Hello,

We supply sensor mounts to a large maker of robot-car kits. We need a two-axis servo pan-tilt head that points a small camera or range sensor, 10,000 heads a year. Our yearly price talks with them also cover how many spare parts they must stock, so please keep the number of different parts low.

The payload is up to 0.5 kg, with its centre of mass up to 25 mm from its mounting face. Pan must cover 270 degrees and tilt 180. Each axis needs 1.96 N m at stall, 0.65 N m steadily and 375 degrees a second at 6.6 V. Free play should stay under 1.5 degrees an axis, or the picture wanders.

The head may weigh 250 g. Leads and payload aside, it must stay below 135 mm in height and inside a circle of 90 mm radius about the pan axis, at every angle.

The car and the payload are both bolted on with four M3 screws on a 14 mm circle. The servos must also fit the kit's existing frames: ears 41 mm apart, M4 holes on a 49 x 10 mm rectangle, and arms with the 25-tooth, 5.9 mm spline and an M3 centre screw. The car supplies 4.8 to 6.6 V and 20 W for the whole head. Each servo takes 500 to 2,500 microsecond pulses through a three-way plug of 2.54 mm pitch.

The cars are driven outdoors through puddles, so splashes must not reach the works.

We make small geared drives. Our finest gear hob is module 0.3, and everything is put together by hand at benches.

Regards,
Purchasing and product, sensor mounts

# The design

**What the head has to hold**

The tilt axis works hardest with the payload level. If the mounting face lies 51 mm from the axis, the load acts at 76 mm: 0.5 kg x 9.81 x 0.076 m = 0.37 N m, inside the steady 0.65 N m. Pan lifts nothing, but its shaft must carry the overhung head. The harshest case is a head driven against an obstacle at full torque.

**One bracket used twice, and a U**

Few spares means one servo for both axes and one bracket for both servos. The lower bracket stands on its flange. The upper one lies with its web on the pan horn. A dedicated base would be another piece to stock and would hold the servo no better.

The payload could sit on a single arm from the tilt horn. Its weight would then hang 28 mm to one side, and a 25 x 2 mm aluminium leg would lean 137 N mm x 47 mm / (70,000 x 16.7) = 0.0055 rad, or 0.3 degrees. I use a U that straddles the servo. Its front leg is screwed to the horn, and its rear leg turns on a 3 x 8 x 4 flanged bearing. That leg can slide along the bearing, which takes up bend and coating tolerance.

The upper bracket is fixed by one of two mirrored hole groups, which puts the tilt axis 20 mm beside the pan axis. The other group would make the axes cross.

All three brackets are 5052-H32 aluminium, 2 mm thick, and weigh about 50 g together. In 2 mm steel they would weigh about 150 g and take the head to nearly 300 g. Steel of 1 mm would pass on mass but has little more than a third of the bending stiffness. They are pierced and bent in progressive dies, with a 2 mm inside radius, then powder coated.

**Can pan do without a turntable?**

A turntable would relieve the pan servo, but it adds a bearing and a plate. I check whether the servo's own bearings suffice. Their centres are 8.55 mm apart. The level payload acts 96 mm from the pan axis and, with the head's own weight, tips the shaft with 0.49 N m: 57 N on each bearing. At stall the last gear is pushed with 1.96 / 0.00825 / cos 20° = 253 N, of which the lower bearing takes 72 %, or 182 N. An obstacle that stops the level payload pushes with 1.96 / 0.096 = 20 N, 24 mm above the upper bearing, and adds 20 x 24 / 8.55 = 56 N at right angles to the tipping load. Together that is at most 182 + 80 = 262 N, against a static rating of about 295 N for a 6 x 12 x 3 bearing. Raised 45 degrees, though, the payload is stopped 74 mm from the pan axis and 77 mm above the bearing: 26.5 x 77 / 8.55 = 239 N, and with the gear up to 421 N. An upright head that is blocked in tilt overloads these bearings too, as the check below shows. So they do not suffice, and a turntable or larger bearings must still be drawn.

**A 252:1 train in a 20 mm case**

The motor is a bought 17 mm brushed unit: 16,500 rpm at 6.6 V and 3 A at stall. A ratio of 252.0 gives 393 degrees a second. Torque is 3.7 mN m/A x 2.91 A x 252.0 = 2.71 N m before friction, and 2.1 N m at 78 % efficiency.

Three meshes would need 6.3:1 each. With a 10-tooth pinion of module 0.5, the last wheel would be 32 mm across. Four meshes fit: 8:47 and 12:52 at module 0.3, 12:36 at 0.4 and 10:33 at 0.5. Pinions are shifted outward so that none is undercut.

The first and third gears share one pin. The second gear's axis falls 1.35 mm from the motor's, so its pin stands on a hood over the motor pinion, and its wheel is a bell that passes over the hood.

The first wheel and the motor pinion are brass. The other gears are case-hardened steel: 8620 for the moulded output gear, and 16MnCr5 for the rest. Wheels and pinions are hobbed separately and pressed together on toothed stubs, because a hob cannot run out between two gears this close. The output gear is metal injection moulded, since it has a blind slot at the bottom of a bearing bore. Its bearing seats are then ground.

Backlash is smallest at the output, where it counts in full. The four meshes add 0.28 + 0.14 + 0.04 + 0.01 = 0.47 degrees.

**Case, heat and water**

At the steady torque the motor draws 0.98 A and gives off 0.98² x 2.1 = 2.0 W. The middle case is therefore extruded 6063 aluminium, with a web curved round the motor and paste in the gap. It is sawn, milled at both ends and anodised.

The top case, gear deck and bottom cover are moulded in PA6-GF30. The deck carries the motor, sensor, gear pins and lower bearing in one piece, so one mould sets all the lower seats of the gear train. Nitrile rings seal both joints, the shaft and the four case screws, and a grommet seals the lead. Each joint ring is 0.6 mm cord in a 0.43 mm groove, a squeeze of 28 %.

**Knowing and holding the angle**

A bought potentiometer with a 330 degree track sits under the output gear. An acetal coupler grips its flats without play. The board limits current to 3 A, drops to 1 A after 2 s of stall, and stops the motor at 80 °C. The horn is turned 6061, with a broached spline and four M3 threads on the 14 mm circle.

**Leads**

Each servo has one flat three-core lead with the plug on its end. The tilt lead hangs free and must be left with slack for the pan sweep. Three looped wires join potentiometer and board, so the board can be soldered to them outside the case.

**Assembly and service**

The deck goes into the middle case with motor and potentiometer already on it. The board follows from below, and the gears are stacked from above. Both output bearings slide on by their inner rings, so no pressing force passes through the balls and the top case lifts off by hand. Four long screws from below close everything.

For the head, I bolt the pan servo into the base, screw the upper bracket to its horn, bolt in the tilt servo, slip the U over and drive the pivot screw. For service the U comes off first, then the tilt servo with its four M4 screws. The tilt servo covers the pan horn's screws, so the pan servo comes out last.

**Against the brief**

- Payload 0.5 kg: met, 0.37 N m against 0.65.
- Stall torque: to be tested. 1.96 N m holds while efficiency is at least 72 %.
- Steady torque: to be tested for motor temperature.
- Speed: to be tested. 393 degrees a second is without gear drag, and 1 - 375 / 393 leaves room for drag of 4.5 % of the stall torque. A first wheel of 49 teeth would give 377, and drag of 0.5 % would take it below 375. If the measured drag is over 4.5 %, the wheel must lose more teeth; each gives 2 % more speed, costs 2 % of the stall torque and moves the motor's seat 0.15 mm.
- Travel, 270 and 180 degrees: the brackets clear each other throughout (the U's face passes 49 mm from the tilt axis, the upper bracket's corner lies at 42 mm, and the rear leg runs 1.2 mm from the flange); the run of the free leads is to be tested. Firmware sets the limits; there is no hard stop.
- Free play: to be tested. Bores and bearings bring the estimate to 0.9 to 1.2 degrees.
- Mass: met, two servos of 60 g, 50 g of brackets and 25 g of horns and screws: about 195 g of 250 g.
- Height: met, 68.5 + √(51² + 12.5²) = 121 mm at the worst tilt angle, of 135 mm.
- Swept radius: met, √(72.3² + 27.4²) = 77 mm of 90 mm, at the U's corner.
- M3 patterns, kit frames and spline: met, with 3.2 mm holes on 14 mm circles, a 40.5 mm case between the 41 mm ears, lug holes at 49 x 10 mm, and 25 teeth on 5.9 mm with an M3 thread.
- Finest hob: met, the hobbed gears are module 0.3 to 0.5 and the finer spline is moulded.
- Plug: met, three ways at 2.54 mm. Pulse control: to be tested.
- Supply, 20 W: missed. One stalled servo alone takes 6.6 V x 3 A = 19.8 W, and both together take 40 W. Can the car give 40 W for the 2 s before the boards cut back? If not, each board's limit must fall to 1.5 A, which costs about half the stall torque and misses the 1.96 N m.
- Splashes: to be tested. The tilt pivot's bearing is only shielded and must become a sealed one.
- Few different parts: met, with one servo and one servo bracket, each used twice.
- Price: not costed.

These weak spots stay open. If the upright U is blocked at full tilt torque, 38 N acts at its top. That puts 38 x 83 / 8.55 = about 370 N on the upper pan bearing and 335 N on the lower, above their ratings, and with the pan turned sideways it can bend the base bracket's ears. A turntable borne by the base would relieve both; without one, the bearings must grow and the ears be stiffened before release. The last gear's flanks are estimated at about 2,200 MPa at stall, so stalls must be short, and how many the teeth survive is to be tested. A few servos in a hundred may have a tight spot until the moulds are corrected, which must precede delivery. Without power nothing but gear friction holds the payload: may it sink when the car is switched off?

The model that follows does not yet keep to the 20 W: its boards are set to 3 A each. It cannot be released until you have answered on the supply and the overloads are cured.

design.py (build123d, millimetres) builds the pieces and their assembly, and ends with product, the parts list, where each made piece names the folder of its shop programs. Its other words: bodies: what moves as one, the first standing still; joins: how the copies of a body hold; joints: a tree, each at 0 in the pose drawn; couples: gears, screws, belts and cables; cables: drawn only; order: each copy with the way it comes from, and how far; show: about six seconds of the product at work; stands: false if it is held, hung or bolted down; mounted: what a wall, door or bench holds; in_place: wound, tied or threaded where it sits; carries: the load of its use; yearly: how many are made in a year; spec: the ratings, loads, sizes and flows of such a product; drives: what moves each axis; tools: tool points with their payload. Part 1 of 2:

FILE: design.py
"""Pan-tilt head: two 20 kg cm digital servos, two servo brackets and a long U bracket."""
import math
from collections import namedtuple

from build123d import *


# ---- Servo case. Origin on the output axis at the underside; the lead leaves at +x.
CASE_L, CASE_W, CASE_R = 40.5, 20, 1.5
CASE_X = -10  # middle of the case
CASE_END = CASE_X + CASE_L / 2
CASE_TAIL = CASE_X - CASE_L / 2
COVER_TOP, SLEEVE_TOP = 6.5, 27  # the two case joints
DRAFT = 1
SEAT_INSET, SEAT_R = 1.25, 1.3  # recess in each end of the middle case
SPIGOT_INSET, SPIGOT_WALL, SPIGOT_H = 1.3, 0.8, 0.9  # the rims of deck and cover
COVER_SEAT_DEPTH = 1
# Each case seal lies in a groove round its rim and is squeezed 28 %; the joint closes on the flat land outside it
RING_CORD, RING_LAND, RING_DEPTH = 0.6, 0.5, 0.43
RING_GROOVE_R = SEAT_R + SPIGOT_INSET - RING_LAND
SCREW_INSET = 2.9
CORNERS = [(i, j) for i in (1, -1) for j in (1, -1)]
CASE_SCREWS = [(CASE_X + i * (CASE_L / 2 - SCREW_INSET), j * (CASE_W / 2 - SCREW_INSET)) for i, j in CORNERS]
CASE_SCREW_D, CASE_SCREW_L, CASE_SCREW_HOLE, CASE_SCREW_PILOT, PILOT_TOP = 1.8, 32, 2, 1.45, 34.5
CASE_SCREW_WASHER = (4.8, 0.45)  # formed on the head; tightened to 150 N, it presses the cover with 14 MPa
CORNER_R = 1.8  # screw posts in the corners of deck and cover

# Top case
TOP_WALL, ROOF_WALL, ROOM_DRAFT = SPIGOT_INSET - 0.01, 1.4, 0.6  # the wall is snug on the deck's rim
POST_R, POST_Z = 1.55, 27.85  # its screw posts
ROOF = [(CASE_TAIL, 36.5), (-24, 36.8), (-3, 39.7), (3, 39.7), (CASE_END, 36.5)]  # side outline
ROOF_BLEND, ROOF_EDGE_R = 9, 0.4
PLATEAU_TOP, PLATEAU_FOOT = 40, 36
PLATEAU_HEAD = (-26.6, -4, 17.4)  # from x, to x, width
PLATEAU_BASE = (-28.9, -2, 18.6)
PLATEAU_ROOM = (-25.8, -4, 14.8)
GROOVE_X, GROOVE_W, GROOVE_DEPTH, GROOVE_BOW_R = -13.1, 0.9, 0.4, 2.5
COLLAR_TOP, COLLAR_D, COLLAR_FOOT, COLLAR_FOOT_D = 41, 12, 36.8, 17.6
LABEL_X, LABEL_L, LABEL_W, LABEL_R, LABEL_T = -20, 11, 16, 0.6, 0.1
LUG_SPAN, LUG_W, LUG_T, LUG_R = 54.5, 18.6, 3, 1.5
LUG_PITCH, LUG_ROWS, LUG_HOLE, LUG_SLOT = 49, 10, 4.3, 2.6
LUG_HOLES = [(CASE_X + i * LUG_PITCH / 2, j * LUG_ROWS / 2) for i in (1, -1) for j in (1, -1)]
RIB_L, RIB_H, RIB_ROOT, RIB_TIP = 5.5, 1.8, 2.6, 1.4

# Middle case, gear deck and bottom cover
SLEEVE_WALL, SLEEVE_WEB = 1.35, 1.3
SLEEVE_RIB_R, SLEEVE_RIB_AT = 1.2, 3  # a rib on each side of each screw; the deck stands on them and on the web
DECK_Z, DECK_TOP, RIM_TOP = 23.5, 26, 27.7
# The deck is pressed into the middle case on crush ribs, and the top case's posts crush pips on its corners
CRUSH, CRUSH_RIB_R, CRUSH_LEAD, CRUSH_RIB_TOP = 0.04, 0.8, 0.6, 26.3
CRUSH_RIB_XS = (2.5, 7.5, 12.5)
PIP_D, PIP_ALONG, PIP_OUT = 0.5, 1.2, 0.95
FLOOR_T, COVER_EDGE_R = 1.2, 0.8
HEAD_SEAT_Z, HEAD_SEAT_R = 1.7, 2.5  # corner notches for the screw heads
SCREW_SEAL = (CASE_SCREW_D, 0.5)  # bore and cord
SCREW_SEAL_SEAT_D, SCREW_SEAL_SEAT_H = 3, 0.4
LEDGE_R = 3.5  # corner ledges under the board
NOTCH_W, NOTCH_Z = 5.4, 2.8  # for the grommet
GROMMET_L = 5
GROMMET_SQUEEZE = 0.3  # a side, in its notch
GROMMET_BORE = 1.1  # grips and seals each core

# ---- Gear train, 252.0 : 1. Pinions are shifted out, so that none is undercut, and wheels in by the same amount.
# The pinions' tips are turned down to leave a land; the backlash comes off the wheels, takes up the scatter of the moulded seats,
# and is least at the output
Gear = namedtuple("Gear", "module teeth shift tip thinned")
MESHES = [  # module, pinion teeth, wheel teeth, shift, pinion's outside diameter, backlash
    (0.3, 8, 47, 0.55, 3.25, 0.06),  # the finest hob is module 0.3; 47 teeth leave 4.5 % of the speed for gear drag
    (0.3, 12, 52, 0.3, 4.35, 0.05),
    (0.4, 12, 36, 0.5, 5.9, 0.06),
    (0.5, 10, 33, 0.6, 6.4, 0.04),
]
PINIONS = [Gear(module, teeth, shift, tip, 0) for module, teeth, _, shift, tip, _ in MESHES]
WHEELS = [Gear(module, teeth, -shift, module * (teeth + 2 - 2 * shift), backlash) for module, _, teeth, shift, _, backlash in MESHES]
CENTRES = [module * (pinion + wheel) / 2 for module, pinion, wheel, *_ in MESHES]
ROOT_ROUND = 0.25  # height of the root's rounding, in modules
CENTRE_X = -CENTRES[3]  # pin of the first and third gear
SECOND_X = CENTRE_X - CENTRES[1]
MOTOR_X = CENTRE_X - CENTRES[0]
PIN_D, GEAR_BORE = 2, 2.02
CENTRE_PIN_L, SECOND_PIN_L = 14, 10
BUSH_D, BUSH_BORE, BUSH_L = 3.6, 2.02, 2
LIGHT_PRESS, PLASTIC_PRESS = 0.01, 0.04  # interference on a diameter: for a bearing in metal, in a moulding
SLIDE, PLASTIC_SLIDE = 0.01, 0.02  # clearance of a bearing's free ring: on a ground seat, on a moulded one
PIN_PRESS = 0.02  # of the second pin in the deck; its other end lies in a bush
MOTOR_PILOT_PLAY, POT_PILOT_PLAY = 0.01, 0.1  # round their noses; the motor's sets the first mesh
END_PLAY = 0.2  # of the gears on their pins
LOWER_BUSH_Z, UPPER_BUSH_Z, PIN_PLAY = 24.3, 36.3, 0.3
HOOD_R, HOOD_TOP, HOOD_ROOM_D, HOOD_ROOM_TOP = 3.8, 31.7, 4, 28.05  # carries the second pin over the motor pinion
SECOND_PIN_Z = HOOD_TOP - 3
MOTOR_PINION_Z, MOTOR_PINION_L, MOTOR_PINION_BORE = 25.3, 2.5, 0.99
FIRST_Z, FIRST_WHEEL_T, FIRST_PINION_L = LOWER_BUSH_Z + BUSH_L, 1.2, 3.6
SECOND_WHEEL_Z, SECOND_WHEEL_T, BELL_H = 27.9, 1.7, 5.5
BELL_D, BELL_BORE, BELL_ROOF = 10.4, 8.2, 1.5
SECOND_PINION_L = UPPER_BUSH_Z - END_PLAY - HOOD_TOP
THIRD_Z, THIRD_WHEEL_T = FIRST_Z + FIRST_PINION_L, 2
THIRD_PINION_L = UPPER_BUSH_Z - END_PLAY - THIRD_Z
STUB_DS = (3.8, 5.1, 5.4)  # each pinion's teeth are turned down and left soft, to key it in its wheel
STUB_PRESSES = (0.03, 0.02, 0.01)  # interference over their tips; the flanks have half of it
WHEEL_BORES = (3.3, 4.5, 4.8)  # before the keys are broached
STUB_LS = (FIRST_WHEEL_T, BELL_ROOF + 0.2, THIRD_WHEEL_T + 0.2)
THIRD_WHEEL_Z = THIRD_Z + THIRD_PINION_L - STUB_LS[2]

# Output gear and its bearings; heights in the servo. Each bearing is pressed in by its outer ring alone, the lower in the gear and
# the upper in the top case. Both inner rings slide on, so that no force of assembly passes through the balls.
LOWER_BEARING, UPPER_BEARING = (6, 12, 3), (6, 10, 2.5)  # MR126 and MR106
OUTPUT_Z, HUB_D = 27.9, 14
OUTPUT_TEETH_Z, OUTPUT_TEETH_TOP = 30, 33.6
UPPER_BEARING_Z, OUTPUT_PLAY = 36.7, 0.15  # end play under the upper bearing
SHOULDER_D, SHOULDER_Z = 6.5, UPPER_BEARING_Z - OUTPUT_PLAY  # the third wheel drops in past it
JOURNAL_D, BOSS_D = UPPER_BEARING[0] - SLIDE, LOWER_BEARING[0] - PLASTIC_SLIDE
COUPLER_L, COUPLER_W, COUPLER_T, COUPLER_R = 8, 4, 1.7, 0.6
COUPLER_SPAN, COUPLER_RELIEF = 5, 0.2  # its two walls stand free of the gear over this length, and spring on the flats
COUPLER_GRIP, FLATS_LEAD = 0.15, 0.3  # strains the walls 3 %, so that the feedback has no play; lead-in on coupler and shaft
COUPLER_Z = OUTPUT_Z + LOWER_BEARING[2] + 0.2
TIP_ROOM_D, TIP_ROOM_DEPTH = 3.6, 0.3  # over the potentiometer's shaft, so that the gear rests on its bearing alone
MARK_X, MARK_D, MARK_DEPTH = 5.8, 1, 0.3  # dimple on the gear, in line with the coupler's flats
SHAFT_SEAL, SHAFT_SEAL_SEAT_D, SHAFT_SEAL_Z, SHAFT_SEAL_W = (6, 0.8), 7.3, 39.45, 1
SHAFT_HOLE = 6.3
SPLINE, SPLINE_ANGLE, SPLINE_D = Gear(0.22, 25, 0, 5.94, 0.01), 30, 5.9  # the standard 25-tooth servo spline
SPLINE_Z, SHAFT_TOP = 41.8, 45.2
SHAFT_THREAD_L, SHAFT_DRILL_L = 6.5, 9.5  # M3

# Motor, potentiometer and board
MOTOR_D, MOTOR_CAN_L, MOTOR_CAP_D, MOTOR_L = 17, 16, 15.4, 19
MOTOR_BOSS_D, MOTOR_SHAFT_D, MOTOR_SCREW_Y, MOTOR_TAB_Y = 5, 1, 6, 4.5
MOTOR_SHAFT_L, MOTOR_THREAD_L, MOTOR_SCREW_SINK = 23.8, 2.4, 0.3
POT_L, POT_W, POT_H, POT_COLLAR_D, POT_EAR_T, POT_SCREW_Y = 11, 9, 4.5, 4.5, 0.8, 6.45
POT_SHAFT_D, POT_FLATS, POT_TAG_X, POT_TAG_PITCH, POT_TAG_L = 3, 2, -4.5, 2.5, 2.5
POT_Z = DECK_Z - POT_H
BOARD_Z, BOARD_T, BOARD_L, BOARD_W = 2.7, 1, 33, 15.4
BOARD_NOTCH_R = CORNER_R + 0.3
LEAD_PADS = [(3.8, y) for y in (-1.7, 0, 1.7)]  # ground, supply, signal
POT_PADS = [(x, 6.4) for x in (-5.3, -3.6, -1.9)]  # ground, wiper, 3.3 V
MOTOR_PADS = [(MOTOR_X, i * MOTOR_TAB_Y) for i in (1, -1)]
LEAD_HOLE, POT_HOLE, MOTOR_HOLE = 0.9, 0.6, 1.5
CORE_D, POT_WIRE_D = 1.3, 0.7
POT_LOOP_X, POT_LOOP_R = 4, 2.4  # slack in the potentiometer's wires
LEAD_Z = BOARD_Z + BOARD_T + CORE_D / 2 + 0.05

# ---- Horn: the standard 20 mm disc, four M3 holes on a 14 mm circle
HORN_Z, HORN_D, HORN_DISC_T, HORN_HUB_D, HORN_H = 42, 20, 2.5, 9, 4.5
HORN_SOCKET = SHAFT_TOP - HORN_Z
HORN_RECESS_D, HORN_RECESS = 5.6, 0.4
HORN_RELIEF_D, HORN_RELIEF = 6.3, 0.7  # undercut in which the broach's chips break off
HORN_CIRCLE = 14
HORN_FACE = HORN_Z + HORN_H

# ---- Brackets, of 2 mm sheet
SHEET = 2
BEND_R = 2  # least radius of the alloy
BIG_HOLE, SMALL_HOLE = 8, 3.2
CROSS = [(HORN_CIRCLE / 2, 0), (0, HORN_CIRCLE / 2), (-HORN_CIRCLE / 2, 0), (0, -HORN_CIRCLE / 2)]

# Servo bracket: the web lies on z = 0, the flange's outside on y = 0
BRACKET_W, FLANGE_W, FLANGE_H, BRACKET_CORNER_R = 58, 41, 26.5, 3
AXIS_H = 15  # servo axis above the web's outside
WING_Y, EAR_Y, EAR_H, EAR_W, EAR_R = 9.5, 34, 25, 8.5, 2.5
RELIEF_W, RELIEF_Y, TONGUE_Y = 2, 29, 38.5
ROW_Y, MIDDLE_PATTERN_Y = 25.5, 14.8
WEB_PATTERNS = [(CASE_X, ROW_Y), (-CASE_X, ROW_Y), (0, MIDDLE_PATTERN_Y)]
WING_HOLE = 4
WING_HOLES = [(i * LUG_PITCH / 2, y) for i in (1, -1) for y in (ROW_Y - LUG_ROWS, ROW_Y)]
PIVOT_HOLE, PIVOT_HOLES = 4.2, [(i * CASE_X, AXIS_H) for i in (1, -1)]  # x and height; for an M3 clinch nut
FLANGE_HOLES = [(x + u, height + v) for x, height in PIVOT_HOLES for u, v in CROSS]
EAR_HOLES = [(x - CASE_X, AXIS_H + y) for x, y in LUG_HOLES]
SERVO_RISE = EAR_Y - SLEEVE_TOP

# Rear pivot and U bracket: the tilt axis is y, the front leg's inside lies on y = 0
PIVOT_BEARING, PIVOT_FLANGE_D, PIVOT_FLANGE_T = (3, 8, 4), 9.5, 0.9  # F693
PIVOT_SEAT = PIVOT_BEARING[1] + 0.02  # the rear leg floats along the bearing, and so takes up coat and bend tolerance
SHIM_T, LEG_GAP = 0.5, 1.2  # from the bracket's flange to the bearing and to the leg
PIVOT_NUT_D, PIVOT_NUT_H, PIVOT_NUT_SHANK = 6.3, 1.5, 0.9
U_W, U_REACH = 25, 51
U_SPAN = SERVO_RISE + HORN_FACE + LEG_GAP
U_SPARE_HOLES = (18.5, 35)
U_TOP_HOLE_Y = 19

# ---- Leads
PLUG_L, PLUG_W, PLUG_T, PLUG_PITCH = 14, 7.8, 2.6, 2.54

# ---- Places in the product. The pan axis is z.
PAN_HORN_Z = SERVO_RISE + HORN_FACE
TILT_X, TILT_Z = 2 * CASE_X, PAN_HORN_Z + AXIS_H
BASE_BRACKET = Pos(CASE_X, AXIS_H, 0) * Rot(90, 0, 0)
UPPER_BRACKET = Pos(CASE_X, ROW_Y, PAN_HORN_Z) * Rot(0, 0, 180)
SERVO_SEAT = Pos(-CASE_X, SERVO_RISE, AXIS_H) * Rot(-90, 0, 0)
SERVOS = [BASE_BRACKET * SERVO_SEAT, UPPER_BRACKET * SERVO_SEAT]
PIVOT = Pos(TILT_X, ROW_Y, TILT_Z) * Rot(-90, 0, 0)  # z points away from the flange
PAN_PLUG = Pos(47.5, 10, 14) * Rot(0, 84, 0)
TILT_PLUG = Pos(-59.5, 17, 62.5) * Rot(0, 0, 145)
PAN_TIE = Pos(21.5, 19.4, 14.4) * Rot(0, 90, 0)
TILT_TIE = Pos(-67, 14.1, 35) * Rot(0, 25, 0)
PAN_TIE_ROOM, TILT_TIE_ROOM = (4.6, 3.4), (6.6, 5)
FLIP = Rot(180, 0, 0)
BOTTOM = (Align.CENTER, Align.CENTER, Align.MIN)
TOP = (Align.CENTER, Align.CENTER, Align.MAX)


# ---------------------------------------------------------------- outlines

def root_d(gear):
    return gear.module * (gear.teeth - 2.5 + 2 * gear.shift)


def flank(gear, outside=None, thinner=0, angle=20):
    """Radius and half angle of a tooth: over the rounded root, and at the start, middle and tip of the involute."""
    module, teeth, shift, *_ = gear
    pressure = math.radians(angle)
    base, root, tip = module * teeth / 2 * math.cos(pressure), root_d(gear) / 2 + ROOT_ROUND * module, (outside or gear.tip) / 2
    thickness = module * (math.pi / 2 + 2 * shift * math.tan(pressure)) - gear.thinned - thinner

    def half_angle(radius):
        roll = math.acos(min(base / radius, 1))
        return thickness / (module * teeth) + math.tan(pressure) - pressure - math.tan(roll) + roll

    start = max(base, root)
    return [(r, half_angle(r)) for r in (root, start, (start + tip) / 2, tip)]


def polar(radius, angle):
    return radius * math.cos(angle), radius * math.sin(angle)


def gear_outline(gear, z=0, turned=0, **form):
    """Involute teeth, the first of them on +x."""
    root, start, middle, tip = flank(gear, **form)
    pitch = 2 * math.pi / gear.teeth
    with BuildSketch(Plane.XY.offset(z)) as outline:
        with BuildLine():
            for k in range(gear.teeth):
                at = k * pitch + math.radians(turned)
                for side in (-1, 1):
                    points = [polar(r, at + side * a) for r, a in (root, start, middle, tip)]
                    if start[0] > root[0]:
                        Line(*points[:2])
                    ThreePointArc(*points[1:])
                ThreePointArc(*(polar(tip[0], at + i * tip[1]) for i in (-1, 0, 1)))
                ThreePointArc(polar(root[0], at + root[1]), polar(root_d(gear) / 2, at + pitch / 2), polar(root[0], at + pitch - root[1]))
        make_face()
    return outline.sketch


def pinion_turn(mesh):
    """Where a wheel shows it a tooth, the pinion stands half a pitch round."""
    return 0 if WHEELS[mesh].teeth % 2 else 180 / PINIONS[mesh].teeth


def stub_socket(stage):
    """The form of the hole in wheel 0, 1 or 2, which is tight on its pinion's stub."""
    press = STUB_PRESSES[stage]
    return dict(gear=PINIONS[stage + 1], turned=pinion_turn(stage + 1), outside=STUB_DS[stage] - press, thinner=press / 2)


HORN_SPLINE = dict(gear=SPLINE, angle=SPLINE_ANGLE, outside=SPLINE_D + 0.04, thinner=-0.02)
HORN_BORE = 5.15


def case_outline(z, inset=0, radius=CASE_R):
    with BuildSketch(Plane.XY.offset(z)) as outline:
        with Locations((CASE_X, 0)):
            RectangleRounded(CASE_L - 2 * inset, CASE_W - 2 * inset, radius)
    return outline.sketch


def corner_outlines(z, radius):
    """Four squares that fill the corners of the case and are rounded about its screws."""
    side = 8
    with BuildSketch(Plane.XY.offset(z)) as outline:
        out = side / 2 - radius
        with Locations([(x + math.copysign(out, x), y + math.copysign(out, y)) for x, y in CASE_SCREWS]):
            RectangleRounded(side, side, radius)
    return outline.sketch


def ring_groove(z):
    """The groove of a case seal, under the joint face at z."""
    with BuildPart() as groove:
        extrude(case_outline(z, RING_LAND, RING_GROOVE_R), -RING_DEPTH)
        extrude(case_outline(z, SPIGOT_INSET, SEAT_R), -RING_DEPTH, mode=Mode.SUBTRACT)
    return groove.part


def beside_screws(along, out):
    """Two places at each case screw: so far along each wall from it, and so far out toward that wall."""
    return [(x + i * u, y + j * v) for (x, y), (i, j) in zip(CASE_SCREWS, CORNERS) for u, v in ((-along, out), (out, -along))]


def pad_outline(z, start, end, width, radius):
    with BuildSketch(Plane.XY.offset(z)) as outline:
        with Locations(((start + end) / 2, 0)):
            RectangleRounded(end - start, width, radius)
    return outline.sketch


def above_roof(drop=0):
    """All that lies over the top case's sloping roof, or over a ceiling that much lower."""
    line = [(x, z - drop) for x, z in ROOF]
    with BuildPart() as room:
        with BuildSketch(Plane.XZ):
            with BuildLine():
                FilletPolyline(*line, radius=ROOF_BLEND)
                Polyline(line[-1], (CASE_END, 50), (CASE_TAIL, 50), line[0])
            make_face()
        extrude(amount=CASE_W, both=True)
    return room.part


def turned_outline(points):
    """Half section of a round piece, as radius and height."""
    with BuildSketch(Plane.XZ) as outline:
        with BuildLine():
            Polyline(*points, close=True)
        make_face()
    return outline.sketch


def bend_outline(plane, centre, toward):
    """Section of a right-angle bend: the quarter of a ring that lies toward the two signs."""
    with BuildSketch(plane) as outline:
        with Locations(centre):
            Circle(BEND_R + SHEET)
            Circle(BEND_R, mode=Mode.SUBTRACT)
            Rectangle(10, 10, align=[Align.MIN if sign > 0 else Align.MAX for sign in toward], mode=Mode.INTERSECT)
    return outline.sketch


# ---------------------------------------------------------------- brackets and horn

def web_corners():
    """Right half of the web, from the flange's bend to the tongue: x, y and corner radius."""
    bend, ear_x = BEND_R + SHEET, BRACKET_W / 2 - EAR_W
    return [
        (FLANGE_W / 2, bend, 0), (FLANGE_W / 2, WING_Y, 1), (BRACKET_W / 2, WING_Y, BRACKET_CORNER_R),
        (BRACKET_W / 2, EAR_Y - bend, 0), (ear_x, EAR_Y - bend, 0), (ear_x, RELIEF_Y - 1, 0.9),
        (ear_x - RELIEF_W, RELIEF_Y - 1, 0.9), (ear_x - RELIEF_W, TONGUE_Y, BRACKET_CORNER_R),
    ]


def make_servo_bracket():
    bend, ear_x = BEND_R + SHEET, BRACKET_W / 2 - EAR_W
    corners = web_corners() + [(-x, y, r) for x, y, r in reversed(web_corners())]
    with BuildPart() as bracket:
        with BuildSketch() as web:
            Polygon(*[(x, y) for x, y, _ in corners], align=None)
            for x, y, radius in corners:
                if radius:
                    fillet(web.vertices().sort_by_distance((x, y, 0))[0], radius)
            with Locations(WEB_PATTERNS):
                Circle(BIG_HOLE / 2, mode=Mode.SUBTRACT)
                with Locations(CROSS):
                    Circle(SMALL_HOLE / 2, mode=Mode.SUBTRACT)
            with Locations(WING_HOLES):
                Circle(WING_HOLE / 2, mode=Mode.SUBTRACT)
        extrude(amount=SHEET)
        extrude(bend_outline(Plane.YZ, (bend, bend), (-1, -1)), FLANGE_W / 2, both=True)
        with BuildSketch(Plane.XZ) as flange:
            with Locations((0, bend)):
                Rectangle(FLANGE_W, FLANGE_H - bend, align=(Align.CENTER, Align.MIN))
            fillet(flange.vertices().group_by(Axis.Y)[-1], BRACKET_CORNER_R)
            with Locations(PIVOT_HOLES):
                Circle(PIVOT_HOLE / 2, mode=Mode.SUBTRACT)
            with Locations(FLANGE_HOLES):
                Circle(SMALL_HOLE / 2, mode=Mode.SUBTRACT)
        extrude(amount=-SHEET)
        for x in (ear_x, -BRACKET_W / 2):
            extrude(bend_outline(Plane.YZ.offset(x), (EAR_Y - bend, bend), (1, -1)), EAR_W)
        with BuildSketch(Plane.XZ.offset(-EAR_Y)) as ears:
            with Locations((ear_x, bend), (-BRACKET_W / 2, bend)):
                Rectangle(EAR_W, EAR_H - bend, align=Align.MIN)
            fillet(ears.vertices().group_by(Axis.Y)[-1], EAR_R)
            with Locations(EAR_HOLES):
                Circle(LUG_HOLE / 2, mode=Mode.SUBTRACT)
        extrude(amount=SHEET)
    return bracket.part


def make_u_bracket():
    leg = U_REACH - SHEET - BEND_R
    with BuildPart() as bracket:
        for y, bore in ((0, BIG_HOLE), (U_SPAN + SHEET, PIVOT_SEAT)):
            with BuildSketch(Plane.XZ.offset(-y)):
                Circle(U_W / 2)
                Rectangle(U_W, leg, align=(Align.CENTER, Align.MIN))
                Circle(bore / 2, mode=Mode.SUBTRACT)
                with Locations(CROSS + [(0, z) for z in U_SPARE_HOLES]):
                    Circle(SMALL_HOLE / 2, mode=Mode.SUBTRACT)
            extrude(amount=SHEET)
        extrude(bend_outline(Plane.YZ, (BEND_R, leg), (-1, 1)), U_W / 2, both=True)
        extrude(bend_outline(Plane.YZ, (U_SPAN - BEND_R, leg), (1, 1)), U_W / 2, both=True)
        with BuildSketch(Plane.XY.offset(U_REACH)):  # payload face with the horn's hole pattern
            with Locations((0, U_SPAN / 2)):
                Rectangle(U_W, U_SPAN - 2 * BEND_R)
                Circle(BIG_HOLE / 2, mode=Mode.SUBTRACT)
                with Locations(CROSS + [(0, U_TOP_HOLE_Y), (0, -U_TOP_HOLE_Y)]):
                    Circle(SMALL_HOLE / 2, mode=Mode.SUBTRACT)
        extrude(amount=-SHEET)
    return bracket.part


def make_horn():
    with BuildPart() as horn:
        Cylinder(HORN_HUB_D / 2, HORN_H, align=BOTTOM)
        with Locations((0, 0, HORN_H)):
            Cylinder(HORN_D / 2, HORN_DISC_T, align=TOP)
        rims = horn.edges().filter_by(GeomType.CIRCLE)
        chamfer(rims.group_by(SortBy.RADIUS)[-1] + rims.group_by(Axis.Z)[0], 0.3)
        Cylinder(HORN_BORE / 2, HORN_SOCKET, align=BOTTOM, mode=Mode.SUBTRACT)
        with BuildSketch():  # 25-tooth servo spline
            add(gear_outline(**HORN_SPLINE))
        extrude(amount=HORN_SOCKET, mode=Mode.SUBTRACT)
        with Locations((0, 0, HORN_SOCKET)):
            Cylinder(HORN_RELIEF_D / 2, HORN_RELIEF, align=TOP, mode=Mode.SUBTRACT)
        Cone(SPLINE_D / 2 + 0.1, HORN_BORE / 2, SPLINE_D / 2 + 0.1 - HORN_BORE / 2, align=BOTTOM, mode=Mode.SUBTRACT)
        with Locations((0, 0, HORN_H)):
            CounterBoreHole(SMALL_HOLE / 2, HORN_RECESS_D / 2, HORN_RECESS)
            with Locations(CROSS):
                Hole(1.5)  # M3
    return horn.part


# ---------------------------------------------------------------- servo case

def top_case_room():
    """The hollow of the top case"""
    ceiling = PLATEAU_TOP - ROOF_WALL
    seat_top = UPPER_BEARING_Z + UPPER_BEARING[2]
    with BuildPart() as room:
        extrude(case_outline(SLEEVE_TOP, TOP_WALL, SEAT_R), ceiling - SLEEVE_TOP, taper=ROOM_DRAFT)
        add(above_roof(ROOF_WALL), mode=Mode.SUBTRACT)
        extrude(pad_outline(OUTPUT_TEETH_TOP, *PLATEAU_ROOM, 1), ceiling - OUTPUT_TEETH_TOP, taper=DRAFT)
        extrude(corner_outlines(POST_Z, POST_R), ceiling - POST_Z, taper=-ROOM_DRAFT, mode=Mode.SUBTRACT)
        with Locations((0, 0, UPPER_BEARING_Z)):  # boss of the upper bearing
            Cone(6.3, 6.4, 2.8, align=BOTTOM, mode=Mode.SUBTRACT)
        with Locations((CENTRE_X, 0, UPPER_BUSH_Z + 0.1), (SECOND_X, 0, UPPER_BUSH_Z + 0.1)):  # pin bosses
            Cone(2.8, 2.9, 2.7, align=BOTTOM, mode=Mode.SUBTRACT)
            Cylinder((BUSH_D - PLASTIC_PRESS) / 2, BUSH_L - 0.1, align=BOTTOM)
            Cone(BUSH_D / 2 + 0.2, BUSH_D / 2 - 0.1, 0.3, align=BOTTOM)
        with Locations((CENTRE_X, 0, LOWER_BUSH_Z + CENTRE_PIN_L + PIN_PLAY), (SECOND_X, 0, SECOND_PIN_Z + SECOND_PIN_L + PIN_PLAY)):
            Cylinder(PIN_D / 2 + 0.1, BUSH_L, align=TOP)
        seat = (UPPER_BEARING[1] - PLASTIC_PRESS) / 2
        revolve(turned_outline([
            (0, UPPER_BEARING_Z), (seat + 0.3, UPPER_BEARING_Z), (seat, UPPER_BEARING_Z + 0.3), (seat, seat_top),
            (seat - 0.6, seat_top), (seat - 0.6, SHAFT_SEAL_Z), (SHAFT_SEAL_SEAT_D / 2 + 0.15, SHAFT_SEAL_Z),
            (SHAFT_SEAL_SEAT_D / 2, SHAFT_SEAL_Z + 0.15), (SHAFT_SEAL_SEAT_D / 2, SHAFT_SEAL_Z + SHAFT_SEAL_W),
            (SHAFT_HOLE / 2, SHAFT_SEAL_Z + SHAFT_SEAL_W), (SHAFT_HOLE / 2, COLLAR_TOP), (0, COLLAR_TOP)]), Axis.Z)
        with Locations([(x, y, SLEEVE_TOP) for x, y in CASE_SCREWS]):
            Cylinder(CASE_SCREW_PILOT / 2, PILOT_TOP - SLEEVE_TOP, align=BOTTOM)
    return room.part


def make_top_case():
    lug_top, root, tip = SLEEVE_TOP + LUG_T, CASE_L / 2 - 1, CASE_L / 2 + RIB_L
    with BuildPart() as ribs:  # a wedge on each lug, which narrows to its tip
        with BuildSketch(Plane.XZ):
            with Locations((CASE_X, lug_top)):
                Polygon((-tip, 0), (tip, 0), (root, RIB_H), (-root, RIB_H), align=None)
        extrude(amount=RIB_ROOT, both=True)
        with BuildSketch(Plane.XY.offset(lug_top)):
            with Locations((CASE_X, 0)):
                side = [(tip, RIB_TIP / 2), (root, RIB_ROOT / 2), (-root, RIB_ROOT / 2), (-tip, RIB_TIP / 2)]
                Polygon(*side, *[(-x, -y) for x, y in side], align=None)
        extrude(amount=RIB_H, mode=Mode.INTERSECT)
    with BuildPart() as case:
        extrude(case_outline(SLEEVE_TOP), COLLAR_TOP - SLEEVE_TOP, taper=DRAFT)
        add(above_roof(), mode=Mode.SUBTRACT)
        roof = [face for face in case.faces() if face.normal_at().Z > 0.5]
        fillet([edge for face in roof for edge in face.edges() if sum(edge in other.edges() for other in roof) == 1], ROOF_EDGE_R)
        loft([pad_outline(PLATEAU_FOOT, *PLATEAU_BASE, 1), pad_outline(PLATEAU_TOP, *PLATEAU_HEAD, 0.6)])
        with Locations((0, 0, COLLAR_FOOT)):
            Cone(COLLAR_FOOT_D / 2, COLLAR_D / 2, COLLAR_TOP - COLLAR_FOOT, align=BOTTOM)
        with BuildSketch(Plane.XY.offset(PLATEAU_TOP)):  # the groove bows round a tongue of the label's pad
            with Locations((GROOVE_X, 0)):
                Circle(GROOVE_BOW_R + GROOVE_W / 2)
                Rectangle(CASE_W, CASE_W, align=(Align.MAX, Align.CENTER), mode=Mode.SUBTRACT)
                Rectangle(GROOVE_W, CASE_W)
                Circle(GROOVE_BOW_R - GROOVE_W / 2, mode=Mode.SUBTRACT)
        extrude(amount=-GROOVE_DEPTH, mode=Mode.SUBTRACT)
        extrude(pad_outline(PLATEAU_TOP, LABEL_X - LABEL_L / 2 - 0.2, LABEL_X + LABEL_L / 2 + 0.2, LABEL_W + 0.4, 0.8), -LABEL_T, mode=Mode.SUBTRACT)
        # Lugs: the standard servo's four holes, 49 x 10, open to the ends
        extrude(pad_outline(SLEEVE_TOP, CASE_X - LUG_SPAN / 2, CASE_X + LUG_SPAN / 2, LUG_W, LUG_R), LUG_T, taper=DRAFT)
        with BuildSketch(Plane.XY.offset(SLEEVE_TOP)):
            with Locations(LUG_HOLES):
                Circle(LUG_HOLE / 2)
            with Locations([(x + math.copysign(2, x), y) for x, y in LUG_HOLES]):
                Rectangle(4, LUG_SLOT)
        extrude(amount=LUG_T, mode=Mode.SUBTRACT)
        add(ribs.part)
        add(top_case_room(), mode=Mode.SUBTRACT)
    return case.part


def sleeve_section():
    """The extrusion: a tube with a curved web that cradles the motor, and ribs beside the screws"""
    cradle = CASE_W / 2 - SLEEVE_WALL
    with BuildSketch() as motor_room:
        add(case_outline(0, SLEEVE_WALL, SCREW_INSET - SLEEVE_WALL))
        with Locations((MOTOR_X, 0)):
            Rectangle(CASE_L, CASE_W, align=(Align.MIN, Align.CENTER), mode=Mode.SUBTRACT)
            Circle(cradle)
    with BuildSketch() as board_room:
        add(case_outline(0, SLEEVE_WALL, SCREW_INSET - SLEEVE_WALL))
        with Locations((MOTOR_X, 0)):
            Rectangle(CASE_L, CASE_W, align=(Align.MAX, Align.CENTER), mode=Mode.SUBTRACT)
            Circle(cradle + SLEEVE_WEB, mode=Mode.SUBTRACT)
        fillet(board_room.vertices().group_by(Axis.X)[0], 0.8)
    with BuildSketch() as section:
        add(case_outline(0))
        add([motor_room.sketch, board_room.sketch], mode=Mode.SUBTRACT)
        ribs = beside_screws(SLEEVE_RIB_AT, SCREW_INSET - SLEEVE_WALL)
        with Locations(ribs):
            Circle(SLEEVE_RIB_R)
        fillet([v for v in section.vertices() if any(abs(math.dist((v.X, v.Y), rib) - SLEEVE_RIB_R) < 1e-4 for rib in ribs)], 0.25)
    return section.sketch


def make_middle_case():
    with BuildPart() as sleeve:
        with BuildSketch(Plane.XY.offset(COVER_TOP)):
            add(sleeve_section())
        extrude(amount=SLEEVE_TOP - COVER_TOP)
        extrude(case_outline(DECK_Z, SEAT_INSET, SEAT_R), SLEEVE_TOP - DECK_Z, mode=Mode.SUBTRACT)
        extrude(case_outline(COVER_TOP, SEAT_INSET, SEAT_R), COVER_SEAT_DEPTH, mode=Mode.SUBTRACT)
        extrude(case_outline(SLEEVE_TOP, RING_LAND, RING_GROOVE_R), -RING_DEPTH, mode=Mode.SUBTRACT)
    return sleeve.part


def deck_bores():
    """What opens to the deck's underside: rooms for the motor's nose and pinion, and for the potentiometer's shaft and screws."""
    with BuildPart() as bores:
        with Locations((MOTOR_X, 0, DECK_Z)):
            Cylinder((MOTOR_BOSS_D + MOTOR_PILOT_PLAY) / 2, 1.2, align=BOTTOM)
            Cone(MOTOR_BOSS_D / 2 + 0.3, MOTOR_BOSS_D / 2 - 0.1, 0.4, align=BOTTOM)
            Cone(HOOD_ROOM_D / 2 + 0.1, HOOD_ROOM_D / 2, HOOD_ROOM_TOP - DECK_Z, align=BOTTOM)
        with Locations((0, 0, DECK_Z)):
            Cylinder((POT_COLLAR_D + POT_PILOT_PLAY) / 2, 1, align=BOTTOM)
            Cone(POT_SHAFT_D / 2 + 0.2, POT_SHAFT_D / 2 + 0.08, OUTPUT_Z + LOWER_BEARING[2] - DECK_Z, align=BOTTOM)
        with Locations([(0, i * POT_SCREW_Y, POT_Z + POT_EAR_T) for i in (1, -1)]):
            Cylinder(0.7, 5, align=BOTTOM)
    return bores.part


def make_gear_deck():
    """Carries motor, potentiometer, both pins and the lower bearing"""
    boss, boss_top, post_z = BOSS_D / 2, OUTPUT_Z + LOWER_BEARING[2], POT_Z + POT_EAR_T
    inset = SEAT_INSET - CRUSH + CRUSH_RIB_R
    ribs = [(CASE_X + i * x, j * (CASE_W / 2 - inset)) for i, j in CORNERS for x in CRUSH_RIB_XS]
    with BuildPart() as well:
        extrude(case_outline(DECK_TOP, SPIGOT_INSET + SPIGOT_WALL, 1), RIM_TOP - DECK_TOP)
        extrude(corner_outlines(DECK_TOP, CORNER_R), RIM_TOP - DECK_TOP, mode=Mode.SUBTRACT)
    with BuildPart() as deck:
        extrude(case_outline(DECK_Z, SPIGOT_INSET, SEAT_R), RIM_TOP - DECK_Z)
        chamfer(deck.edges().group_by(Axis.Z)[-1], 0.15)
        with Locations([(x, y, DECK_Z + CRUSH_LEAD) for x, y in ribs]):
            Cylinder(CRUSH_RIB_R, CRUSH_RIB_TOP - DECK_Z - CRUSH_LEAD, align=BOTTOM)
            Cone(CRUSH_RIB_R - 0.15, CRUSH_RIB_R, CRUSH_LEAD, align=TOP)
        add(well.part, mode=Mode.SUBTRACT)
        with Locations([(x, y, RIM_TOP) for x, y in beside_screws(PIP_ALONG, PIP_OUT)]):
            Cone(PIP_D / 2 + 0.05, PIP_D / 2, POST_Z + CRUSH - RIM_TOP, align=BOTTOM)
        revolve(turned_outline([(0, DECK_TOP), (boss + 0.9, DECK_TOP), (boss + 0.6, DECK_TOP + 0.3), (boss + 0.6, OUTPUT_Z), (0, OUTPUT_Z)]), Axis.Z)
        with Locations((SECOND_X, 0, DECK_TOP)):
            Cone(HOOD_R, HOOD_R - 0.1, HOOD_TOP - DECK_TOP, align=BOTTOM)
        with Locations((CENTRE_X, 0, DECK_TOP)):  # room for the first wheel
            room = WHEELS[0].tip / 2 + 0.2
            Cone(room, room + 0.07, HOOD_TOP - DECK_TOP, align=BOTTOM, mode=Mode.SUBTRACT)
        revolve(turned_outline([(0, OUTPUT_Z), (boss, OUTPUT_Z), (boss, boss_top - 0.4), (boss - 0.3, boss_top), (0, boss_top)]), Axis.Z)
        with Locations((CENTRE_X, 0, LOWER_BUSH_Z)):
            Cylinder((BUSH_D - PLASTIC_PRESS) / 2, BUSH_L, align=BOTTOM, mode=Mode.SUBTRACT)
        with Locations((CENTRE_X, 0, DECK_TOP)):
            Cone(BUSH_D / 2 - 0.1, BUSH_D / 2 + 0.2, 0.3, align=TOP, mode=Mode.SUBTRACT)
        with Locations((SECOND_X, 0, HOOD_TOP)):
            Hole((PIN_D - PIN_PRESS) / 2, HOOD_TOP - SECOND_PIN_Z)
        with Locations((MOTOR_X, MOTOR_SCREW_Y, DECK_TOP), (MOTOR_X, -MOTOR_SCREW_Y, DECK_TOP)):
            CounterBoreHole(0.9, 1.75, MOTOR_SCREW_SINK)
        with Locations((0, POT_SCREW_Y, post_z), (0, -POT_SCREW_Y, post_z)):  # posts for the potentiometer's ears
            Cone(1.7, 1.8, DECK_Z - post_z, align=BOTTOM)
        add(deck_bores(), mode=Mode.SUBTRACT)
        with Locations([(x, y, DECK_TOP) for x, y in CASE_SCREWS]):
            Hole(CASE_SCREW_HOLE / 2)
    return deck.part


def cover_room():
    """The hollow of the bottom cover"""
    rim_top = COVER_TOP + SPIGOT_H
    with BuildPart() as room:
        extrude(case_outline(rim_top, SPIGOT_INSET + SPIGOT_WALL, 1), FLOOR_T - rim_top, taper=DRAFT)
        extrude(corner_outlines(rim_top, CORNER_R), FLOOR_T - rim_top, taper=-DRAFT, mode=Mode.SUBTRACT)
        extrude(corner_outlines(FLOOR_T, LEDGE_R), BOARD_Z - FLOOR_T, mode=Mode.SUBTRACT)
    return room.part


def notch_outline(x, larger=0):
    with BuildSketch(Plane.YZ.offset(x)) as outline:
        with Locations((0, NOTCH_Z - larger)):
            Trapezoid(NOTCH_W + 2 * larger + 0.3, COVER_TOP + SPIGOT_H - NOTCH_Z + larger, 88, rotation=180, align=(Align.CENTER, Align.MAX))
    return outline.sketch


def make_bottom_cover():
    with BuildPart() as cover:
        extrude(case_outline(COVER_TOP), -COVER_TOP, taper=DRAFT)
        fillet(cover.edges().group_by(Axis.Z)[0], COVER_EDGE_R)
        extrude(case_outline(COVER_TOP, SPIGOT_INSET, SEAT_R), SPIGOT_H)
        chamfer(cover.edges().group_by(Axis.Z)[-1], 0.3)
        add(ring_groove(COVER_TOP), mode=Mode.SUBTRACT)
        add(cover_room(), mode=Mode.SUBTRACT)
        extrude(corner_outlines(0, HEAD_SEAT_R), HEAD_SEAT_Z, mode=Mode.SUBTRACT)
        with Locations([(x, y, HEAD_SEAT_Z) for x, y in CASE_SCREWS]):
            Cylinder(SCREW_SEAL_SEAT_D / 2, SCREW_SEAL_SEAT_H, align=BOTTOM, mode=Mode.SUBTRACT)
            Hole(CASE_SCREW_HOLE / 2)
        extrude(notch_outline(CASE_END - 3), 4, mode=Mode.SUBTRACT)
    return cover.part


def make_label():
    with BuildPart() as label:
        with BuildSketch():
            RectangleRounded(LABEL_L, LABEL_W, LABEL_R)
        extrude(amount=LABEL_T)
    return label.part


def board_outline():
    with BuildSketch() as outline:
        with Locations((CASE_X, 0)):
            Rectangle(BOARD_L, BOARD_W)
        add(corner_outlines(0, BOARD_NOTCH_R), mode=Mode.SUBTRACT)
    return outline.sketch


def make_board():
    """Controller, regulator and H-bridge"""
    with BuildPart() as board:
        extrude(board_outline(), BOARD_T)
        for pads, hole in ((LEAD_PADS, LEAD_HOLE), (POT_PADS, POT_HOLE), (MOTOR_PADS, MOTOR_HOLE)):
            with Locations(pads):
                Hole(hole / 2)
    return board.part


# ---------------------------------------------------------------- gear train

def make_motor_pinion():
    with BuildPart() as pinion:
        extrude(gear_outline(PINIONS[0]), MOTOR_PINION_L)
        Hole(MOTOR_PINION_BORE / 2)
    return pinion.part


def stub_pinion(stage, length):
    """The pinion of compound gear 0, 1 or 2; its stub is at the bottom."""
    gear = PINIONS[stage + 1]
    stub, tip = STUB_DS[stage] / 2, gear.tip / 2 + 0.1
    with BuildPart() as pinion:
        extrude(gear_outline(gear), length)
        revolve(turned_outline([(stub - 0.2, 0), (tip, 0), (tip, STUB_LS[stage]), (stub, STUB_LS[stage]), (stub, 0.2)]), Axis.Z, mode=Mode.SUBTRACT)
        Hole(GEAR_BORE / 2)
    return pinion.part


def make_first_pinion():
    return stub_pinion(0, FIRST_PINION_L)


def make_second_pinion():
    return stub_pinion(1, SECOND_PINION_L)


def make_third_pinion():
    return stub_pinion(2, THIRD_PINION_L)


def socket_mouth(stage):
    """Diameter of the lead-in of a flat wheel's socket."""
    return STUB_DS[stage] + 0.1


def flat_wheel(stage, thickness):
    """The pinion enters from the top."""
    with BuildPart() as wheel:
        extrude(gear_outline(WHEELS[stage]), thickness)
        with Locations((0, 0, thickness)):
            CounterSinkHole(WHEEL_BORES[stage] / 2, socket_mouth(stage) / 2, counter_sink_angle=90)
        extrude(gear_outline(**stub_socket(stage)), thickness, mode=Mode.SUBTRACT)
    return wheel.part


def make_first_wheel():
    return flat_wheel(0, FIRST_WHEEL_T)


def make_third_wheel():
    return flat_wheel(2, THIRD_WHEEL_T)


def make_second_wheel():
    """Bell-shaped, so that it passes over the deck's hood."""
    with BuildPart() as wheel:
        Cylinder(BELL_D / 2, BELL_H, align=BOTTOM)
        chamfer(wheel.edges().group_by(Axis.Z)[-1], 0.4)
        extrude(gear_outline(WHEELS[1]), SECOND_WHEEL_T)
        Cylinder(BELL_BORE / 2, BELL_H - BELL_ROOF, align=BOTTOM, mode=Mode.SUBTRACT)
        Hole(WHEEL_BORES[1] / 2)
        extrude(gear_outline(**stub_socket(1)), BELL_H, mode=Mode.SUBTRACT)
    return wheel.part


def output_outside():
    """Outline of the output gear, from the hub to the shaft's end: radius, and height in the servo."""
    tip, journal = WHEELS[3].tip / 2, JOURNAL_D / 2
    return [
        (HUB_D / 2, OUTPUT_Z), (HUB_D / 2, OUTPUT_TEETH_Z), (tip, OUTPUT_TEETH_Z), (tip, OUTPUT_TEETH_TOP),
        (SHOULDER_D / 2, OUTPUT_TEETH_TOP), (SHOULDER_D / 2, SHOULDER_Z),
        (journal, SHOULDER_Z), (journal, SPLINE_Z - 0.3), (SPLINE_D / 2, SPLINE_Z), (SPLINE_D / 2, SHAFT_TOP - 0.3), (SPLINE_D / 2 - 0.3, SHAFT_TOP),
    ]


def output_gaps():
    """The spaces between the output gear's teeth and those of its spline, the coupler's slot, the room over it and its mark."""
    with BuildPart() as gaps:
        for gear, start, end, form in ((WHEELS[3], OUTPUT_TEETH_Z, OUTPUT_TEETH_TOP, {}), (SPLINE, SPLINE_Z, SHAFT_TOP, {"angle": SPLINE_ANGLE})):
            with BuildSketch(Plane.XY.offset(start)):
                Circle(gear.tip / 2 + 1)
                add(gear_outline(gear, outside=gear.tip + 0.04, **form), mode=Mode.SUBTRACT)
            extrude(amount=end - start)
        with BuildSketch(Plane.XY.offset(COUPLER_Z)):
            RectangleRounded(COUPLER_L + 0.1, COUPLER_W - PLASTIC_PRESS, COUPLER_R)
        extrude(amount=COUPLER_T)
        with Locations((0, 0, COUPLER_Z + COUPLER_T)):
            Cone(TIP_ROOM_D / 2, TIP_ROOM_D / 2 - 0.1, TIP_ROOM_DEPTH, align=BOTTOM)
        with Locations((MARK_X, 0, OUTPUT_TEETH_TOP)):
            Cone(MARK_D / 2 - 0.1, MARK_D / 2, MARK_DEPTH, align=TOP)
    return gaps.part


def make_output_gear():
    seat, seat_top = (LOWER_BEARING[1] - LIGHT_PRESS) / 2, OUTPUT_Z + LOWER_BEARING[2]
    with BuildPart() as gear:
        revolve(turned_outline([(0, COUPLER_Z), (seat - 0.5, COUPLER_Z), (seat - 0.5, seat_top), (seat, seat_top),
                                (seat, OUTPUT_Z + 0.3), (seat + 0.3, OUTPUT_Z), *output_outside(), (0, SHAFT_TOP)]), Axis.Z)
        add(output_gaps(), mode=Mode.SUBTRACT)
        drilled = SHAFT_TOP - SHAFT_DRILL_L
        revolve(turned_outline([(0, drilled - 0.75), (1.25, drilled), (1.25, SHAFT_TOP - SHAFT_THREAD_L),
                                (1.5, SHAFT_TOP - SHAFT_THREAD_L), (1.5, SHAFT_TOP), (0, SHAFT_TOP)]), Axis.Z, mode=Mode.SUBTRACT)
    return gear.part


def make_coupler():
    """Pressed into the output gear by its ends. It pushes on to the potentiometer's flats with about 15 N, and its mouth turns them into line."""
    with BuildPart() as coupler:
        with BuildSketch():
            RectangleRounded(COUPLER_L, COUPLER_W, COUPLER_R)
        extrude(amount=COUPLER_T)
        chamfer(coupler.edges().group_by(Axis.Z)[-1], 0.15)
        with BuildSketch():
            RectangleRounded(COUPLER_SPAN, POT_FLATS - COUPLER_GRIP, 0.4)
            with GridLocations(0, COUPLER_W, 1, 2):
                Rectangle(COUPLER_SPAN, 2 * COUPLER_RELIEF)
        extrude(amount=COUPLER_T, mode=Mode.SUBTRACT)
        chamfer(coupler.faces().sort_by(Axis.Z)[0].inner_wires()[0].edges(), FLATS_LEAD)
    return coupler.part


def make_pin_bush():
    """Its outside is knurled to hold in the moulding, and is drawn plain"""
    with BuildPart() as bush:
        Cylinder(BUSH_D / 2, BUSH_L, align=BOTTOM)
        chamfer(bush.edges().group_by(Axis.Z)[0], 0.2)
        Hole(BUSH_BORE / 2)
    return bush.part


# ---------------------------------------------------------------- bought parts

def make_motor():
    """Front face on z = 0"""
    with BuildPart() as motor:
        Cylinder(MOTOR_D / 2, MOTOR_CAN_L, align=TOP)
        fillet(motor.edges().group_by(Axis.Z)[-1], 0.6)
        Cylinder(MOTOR_CAP_D / 2, MOTOR_L, align=TOP)
        Cylinder(MOTOR_BOSS_D / 2, 1, align=BOTTOM)
        with Locations((0, 0, -MOTOR_L)):
            Cylinder(2, 0.7, align=TOP)
            with Locations((0, MOTOR_TAB_Y), (0, -MOTOR_TAB_Y)):
                Box(1.4, 0.3, 2.4, align=TOP)
        with Locations((0, 0, 1)):
            Hole(MOTOR_SHAFT_D / 2 + 0.02)
        with Locations((0, MOTOR_SCREW_Y), (0, -MOTOR_SCREW_Y)):
            Cylinder(0.8, MOTOR_THREAD_L, align=TOP, mode=Mode.SUBTRACT)
    return motor.part


def make_motor_shaft():
    """Its rear end lies open, and stands on an anvil while the pinion is pressed on"""
    with BuildPart() as shaft:
        with Locations((0, 0, MOTOR_PINION_Z + MOTOR_PINION_L - DECK_Z)):
            Cylinder(MOTOR_SHAFT_D / 2, MOTOR_SHAFT_L, align=TOP)
        chamfer(shaft.edges().group_by(Axis.Z)[-1], 0.15)
    return shaft.part

def make_potentiometer():
    """Rear face on z = 0"""
    with BuildPart() as pot:
        with BuildSketch():
            RectangleRounded(POT_L, POT_W, 1.5)
        extrude(amount=POT_H)
        with BuildSketch():
            SlotCenterToCenter(2 * POT_SCREW_Y, 3.6, rotation=90)
        extrude(amount=POT_EAR_T)
        Cylinder(POT_COLLAR_D / 2, POT_H + 0.8, align=BOTTOM)
        with Locations([(POT_TAG_X, i * POT_TAG_PITCH) for i in (-1, 0, 1)]):
            Box(0.3, 1.2, POT_TAG_L, align=TOP)
        with Locations((0, POT_SCREW_Y), (0, -POT_SCREW_Y)):
            Hole(0.95)
        with Locations((0, 0, POT_H + 0.8)):
            Hole(POT_SHAFT_D / 2 + 0.02, POT_H)
    return pot.part


def make_potentiometer_shaft():
    flats_z, top = COUPLER_Z - POT_Z - END_PLAY, COUPLER_Z - POT_Z + COUPLER_T - END_PLAY / 2
    with BuildPart() as shaft:
        with Locations((0, 0, top)):
            Cylinder(POT_SHAFT_D / 2, top - 0.85, align=TOP)
        with Locations([(0, i * (POT_FLATS / 2 + 1), flats_z) for i in (1, -1)]):
            Box(4, 2, 2 * COUPLER_T, align=BOTTOM, mode=Mode.SUBTRACT)
        chamfer(shaft.edges().group_by(Axis.Z)[-1], FLATS_LEAD)
    return shaft.part


def make_washer(bore, outside, thickness):
    with BuildPart() as washer:
        Cylinder(outside / 2, thickness, align=BOTTOM)
        Hole(bore / 2)
    return washer.part


def make_inner_ring(bore, outside, width):
    return make_washer(bore, bore + (outside - bore) / 3, width)


def make_outer_ring(bore, outside, width, flange=None):
    """The outer ring, in one with the balls, the cage and any shields"""
    race = bore + (outside - bore) / 3
    with BuildPart() as ring:
        Cylinder(outside / 2, width, align=BOTTOM)
        chamfer(ring.edges().filter_by(GeomType.CIRCLE), 0.15)
        if flange:
            Cylinder(flange[0] / 2, flange[1], align=BOTTOM)
        Hole(race / 2 + 0.03)
        with Locations((0, 0, 0), (0, 0, width)):
            Cylinder(outside / 2 - (outside - bore) / 8, 0.4, mode=Mode.SUBTRACT)
    return ring.part


def make_o_ring(bore, cord):
    with BuildPart() as ring:
        Torus((bore + cord) / 2, cord / 2)
    return ring.part


def make_case_seal():
    """An O-ring as it lies in its groove, stretched round the rim."""
    inset = SPIGOT_INSET - RING_CORD / 2
    with BuildPart() as ring:
        path = case_outline(0, inset, SEAT_R + RING_CORD / 2).wire()
        with BuildSketch(Plane(path @ 0, z_dir=path % 0)):
            Circle(RING_CORD / 2)
        sweep(path=path)
    return ring.part


def make_grommet():
    """Drawn free: it is squeezed in the cover's notch and under the middle case. Its inner flange takes a pull on the lead."""
    inside = CASE_END - SPIGOT_INSET - SPIGOT_WALL
    with BuildPart() as grommet:
        extrude(notch_outline(inside - 0.1, GROMMET_SQUEEZE), CASE_END - inside + 0.1)
        with Locations((CASE_END - SPIGOT_INSET, 0, COVER_TOP + GROMMET_SQUEEZE)):
            Box(2, 8, 2, align=(Align.MIN, Align.CENTER, Align.MIN), mode=Mode.SUBTRACT)
        add([ring_groove(COVER_TOP), ring_groove(COVER_TOP + GROMMET_SQUEEZE)], mode=Mode.SUBTRACT)
        with Locations((inside - 0.1, 0, LEAD_Z)):
            Box(0.8, NOTCH_W + 1.6, 4, align=(Align.MAX, Align.CENTER, Align.CENTER))
        with BuildSketch(Plane((CASE_END, 0, LEAD_Z), (0, 1, 0), (1, 0, 0))):
            RectangleRounded(NOTCH_W + 1.4, 3.8, 0.8)
        extrude(amount=GROMMET_L, taper=4)
        with BuildSketch(Plane((0, 0, LEAD_Z), (0, 1, 0), (1, 0, 0))):
            with GridLocations(CORE_D, 0, 3, 1):
                Circle(GROMMET_BORE / 2)
        extrude(amount=CASE_END + GROMMET_L, mode=Mode.SUBTRACT)
    return grommet.part


def make_plug():
    """Three-way servo socket of 2.54 mm pitch; the lead enters at z = 0."""
    ways = [(i * PLUG_PITCH, 0, 0) for i in (-1, 0, 1)]
    with BuildPart() as plug:
        Box(PLUG_W, PLUG_T, PLUG_L, align=BOTTOM)
        chamfer(plug.edges().filter_by(Axis.Z).group_by(Axis.Y)[-1], 0.5)
        Box(PLUG_W + 0.4, PLUG_T, 4.5, align=BOTTOM)
        with Locations(ways):
            Box(1.7, 1.7, 4, align=BOTTOM, mode=Mode.SUBTRACT)
            with Locations((0, 0, PLUG_L)):
                Box(0.9, 0.9, 4, align=TOP, mode=Mode.SUBTRACT)
            with Locations((0, -PLUG_T / 2, 7.6)):  # window and latch of each contact
                Box(1.7, 1.2, 3.8, mode=Mode.SUBTRACT)
            with Locations((0, -PLUG_T / 2, 5.7)):
                Box(1.1, 0.6, 2, align=(Align.CENTER, Align.MIN, Align.MIN))
    return plug.part


def make_tie(length, width):
    """Two turns of covered wire round a folded lead, with its twisted end."""
    wire = 1.5
    with BuildPart() as tie:
        for z in (-0.45 * wire, 0.45 * wire):
            with BuildSketch(Plane.XY.offset(z), mode=Mode.PRIVATE) as turn:
                RectangleRounded(length + wire, width + wire, wire)
            path = turn.sketch.wire()
            with BuildSketch(Plane(path @ 0, z_dir=path % 0)):
                Circle(wire / 2)
            sweep(path=path)
        with Locations((0, -width / 2 - wire / 2, 0)):
            Cylinder(1.1, 2, rotation=(90, 0, 0), align=BOTTOM)
    return tie.part


def make_pan_screw(d, length, head_d, head_h, point=0.12, domed=False, washer=None):
    """Pan head with a cross recess; the head bears on z = 0. washer: diameter and thickness of one that is formed on it."""
    crown, rim = (0, head_h) if domed else (0.29 * head_d, head_h), (head_d / 2, (0.3 if domed else 0.4) * head_h)
    with BuildPart() as screw:
        with BuildSketch(Plane.XZ):
            with BuildLine():
                Polyline((0, head_h), (0, -length), (max(d / 2 - point * d, 0.15), -length),
                         (d / 2, max(point * d, 2 * point * d - 0.12 * d) - length), (d / 2, 0), (head_d / 2, 0), rim)
                if domed:
                    TangentArc(crown, rim, tangent=(1, 0))
                else:
                    TangentArc(rim, crown, tangent=(0, 1))
                    Line(crown, (0, head_h))
            make_face()
        revolve(axis=Axis.Z)
        if washer:
            Cylinder(washer[0] / 2, washer[1], align=BOTTOM)
        with BuildSketch(Plane.XZ, Plane.YZ):
            Polygon((-0.29 * head_d, head_h + 0.1), (-0.07 * head_d, 0.25 * head_h), (0.07 * head_d, 0.25 * head_h), (0.29 * head_d, head_h + 0.1), align=None)
        extrude(amount=0.065 * head_d, both=True, mode=Mode.SUBTRACT)
    return screw.part


def make_nut(d, flats, height):
    corner = flats / math.sqrt(3)
    with BuildPart() as nut:
        with BuildSketch():
            RegularPolygon(corner, 6)
        extrude(amount=height)
        edge = (corner + 0.1 - flats / 2) * math.tan(math.radians(30))
        revolve(turned_outline([(d / 2, 0), (flats / 2 - 0.05, 0), (corner + 0.05, edge), (corner + 0.05, height - edge),
                                (flats / 2 - 0.05, height), (d / 2, height)]), Axis.Z, mode=Mode.INTERSECT)
    return nut.part


def make_pin(length):
    with BuildPart() as pin:
        Cylinder(PIN_D / 2, length, align=BOTTOM)
        chamfer(pin.edges().filter_by(GeomType.CIRCLE), 0.2)
    return pin.part


def make_clinch_nut():
    with BuildPart() as nut:
        Cylinder(PIVOT_NUT_D / 2, PIVOT_NUT_H, align=BOTTOM)
        Cylinder(PIVOT_HOLE / 2, PIVOT_NUT_SHANK, align=TOP)
        Hole(1.5)  # M3
    return nut.part


# ---------------------------------------------------------------- wiring

def point(place, *xyz):
    return [round(v, 3) for v in (place * Pos(*xyz)).position]


def way(place, *xyz):
    return [round(v, 4) for v in (place * Pos(*xyz)).position - place.position]


def turn_points(place, radius, start, end):
    """Points on an arc about the place's z axis."""
    count = math.ceil(abs(end - start) / 45)
    return [point(place, *polar(radius, math.radians(start + (end - start) * k / count)), 0) for k in range(count + 1)]


def lead(body, servo, route, plug, flip):
    """The three cores of a flat lead, from the board through the grommet to the plug.
    route: points of its middle, each with the direction from the brown core to the orange."""
    ends = [point(servo, CASE_END + GROMMET_L, 0, LEAD_Z), *(p for p, _ in route), point(plug, 0, 0, -2)]
    cores = []
    for i, pad, colour in zip((-1, 0, 1), LEAD_PADS, ("#5a2f22", "#d3261c", "#f59a1b")):
        inside = [(*pad, LEAD_Z), (CASE_END - 2.8, i * CORE_D, LEAD_Z), (CASE_END + GROMMET_L, i * CORE_D, LEAD_Z)]
        through = [[body, point(servo, *p), way(servo, 1, 0, 0)] for p in inside]
        for before, (here, across), after in zip(ends, route, ends[2:]):
            back, on = Vector(here) - Vector(before), Vector(after) - Vector(here)
            along = (back.normalized() * on.length + on.normalized() * back.length).normalized()
            side = (Vector(across) - along * along.dot(Vector(across))).normalized()
            through.append([body, list(Vector(here) + side * i * CORE_D), list(along)])
        through += [[body, point(plug, flip * i * PLUG_PITCH, 0, z), way(plug, 0, 0, 1)] for z in (0, 3.9)]
        cores.append({"d": CORE_D, "finish": colour + " plastic", "through": through})
    return cores


def pot_wires(body, servo):
    """Each is about 35 long and lies in a loop, so that the board is soldered to them outside the case and can be swung out again."""
    down, on, back = (0, 0, -1), (1, 0, 0), (-1, 0, 0)
    tag_z = POT_Z - POT_TAG_L
    high, low = tag_z - POT_LOOP_R, tag_z - 3 * POT_LOOP_R
    wires = []
    for i, pad, colour in zip((-1, 0, 1), POT_PADS, ("black", "white", "red")):
        y = i * POT_TAG_PITCH
        route = [((POT_TAG_X, y, tag_z), down), ((POT_TAG_X + POT_LOOP_R, y, high), on), ((POT_LOOP_X, y, high), on),
                 ((POT_LOOP_X + POT_LOOP_R, y, high - POT_LOOP_R), down), ((POT_LOOP_X, y, low), back),
                 ((*pad, BOARD_Z + BOARD_T + 0.5), down), ((*pad, BOARD_Z + BOARD_T), down)]
        wires.append({"d": POT_WIRE_D, "finish": colour + " plastic", "through": [[body, point(servo, *at), way(servo, *to)] for at, to in route]})
    return wires


UP, BACK = (0, 0, 1), (0, 1, 0)
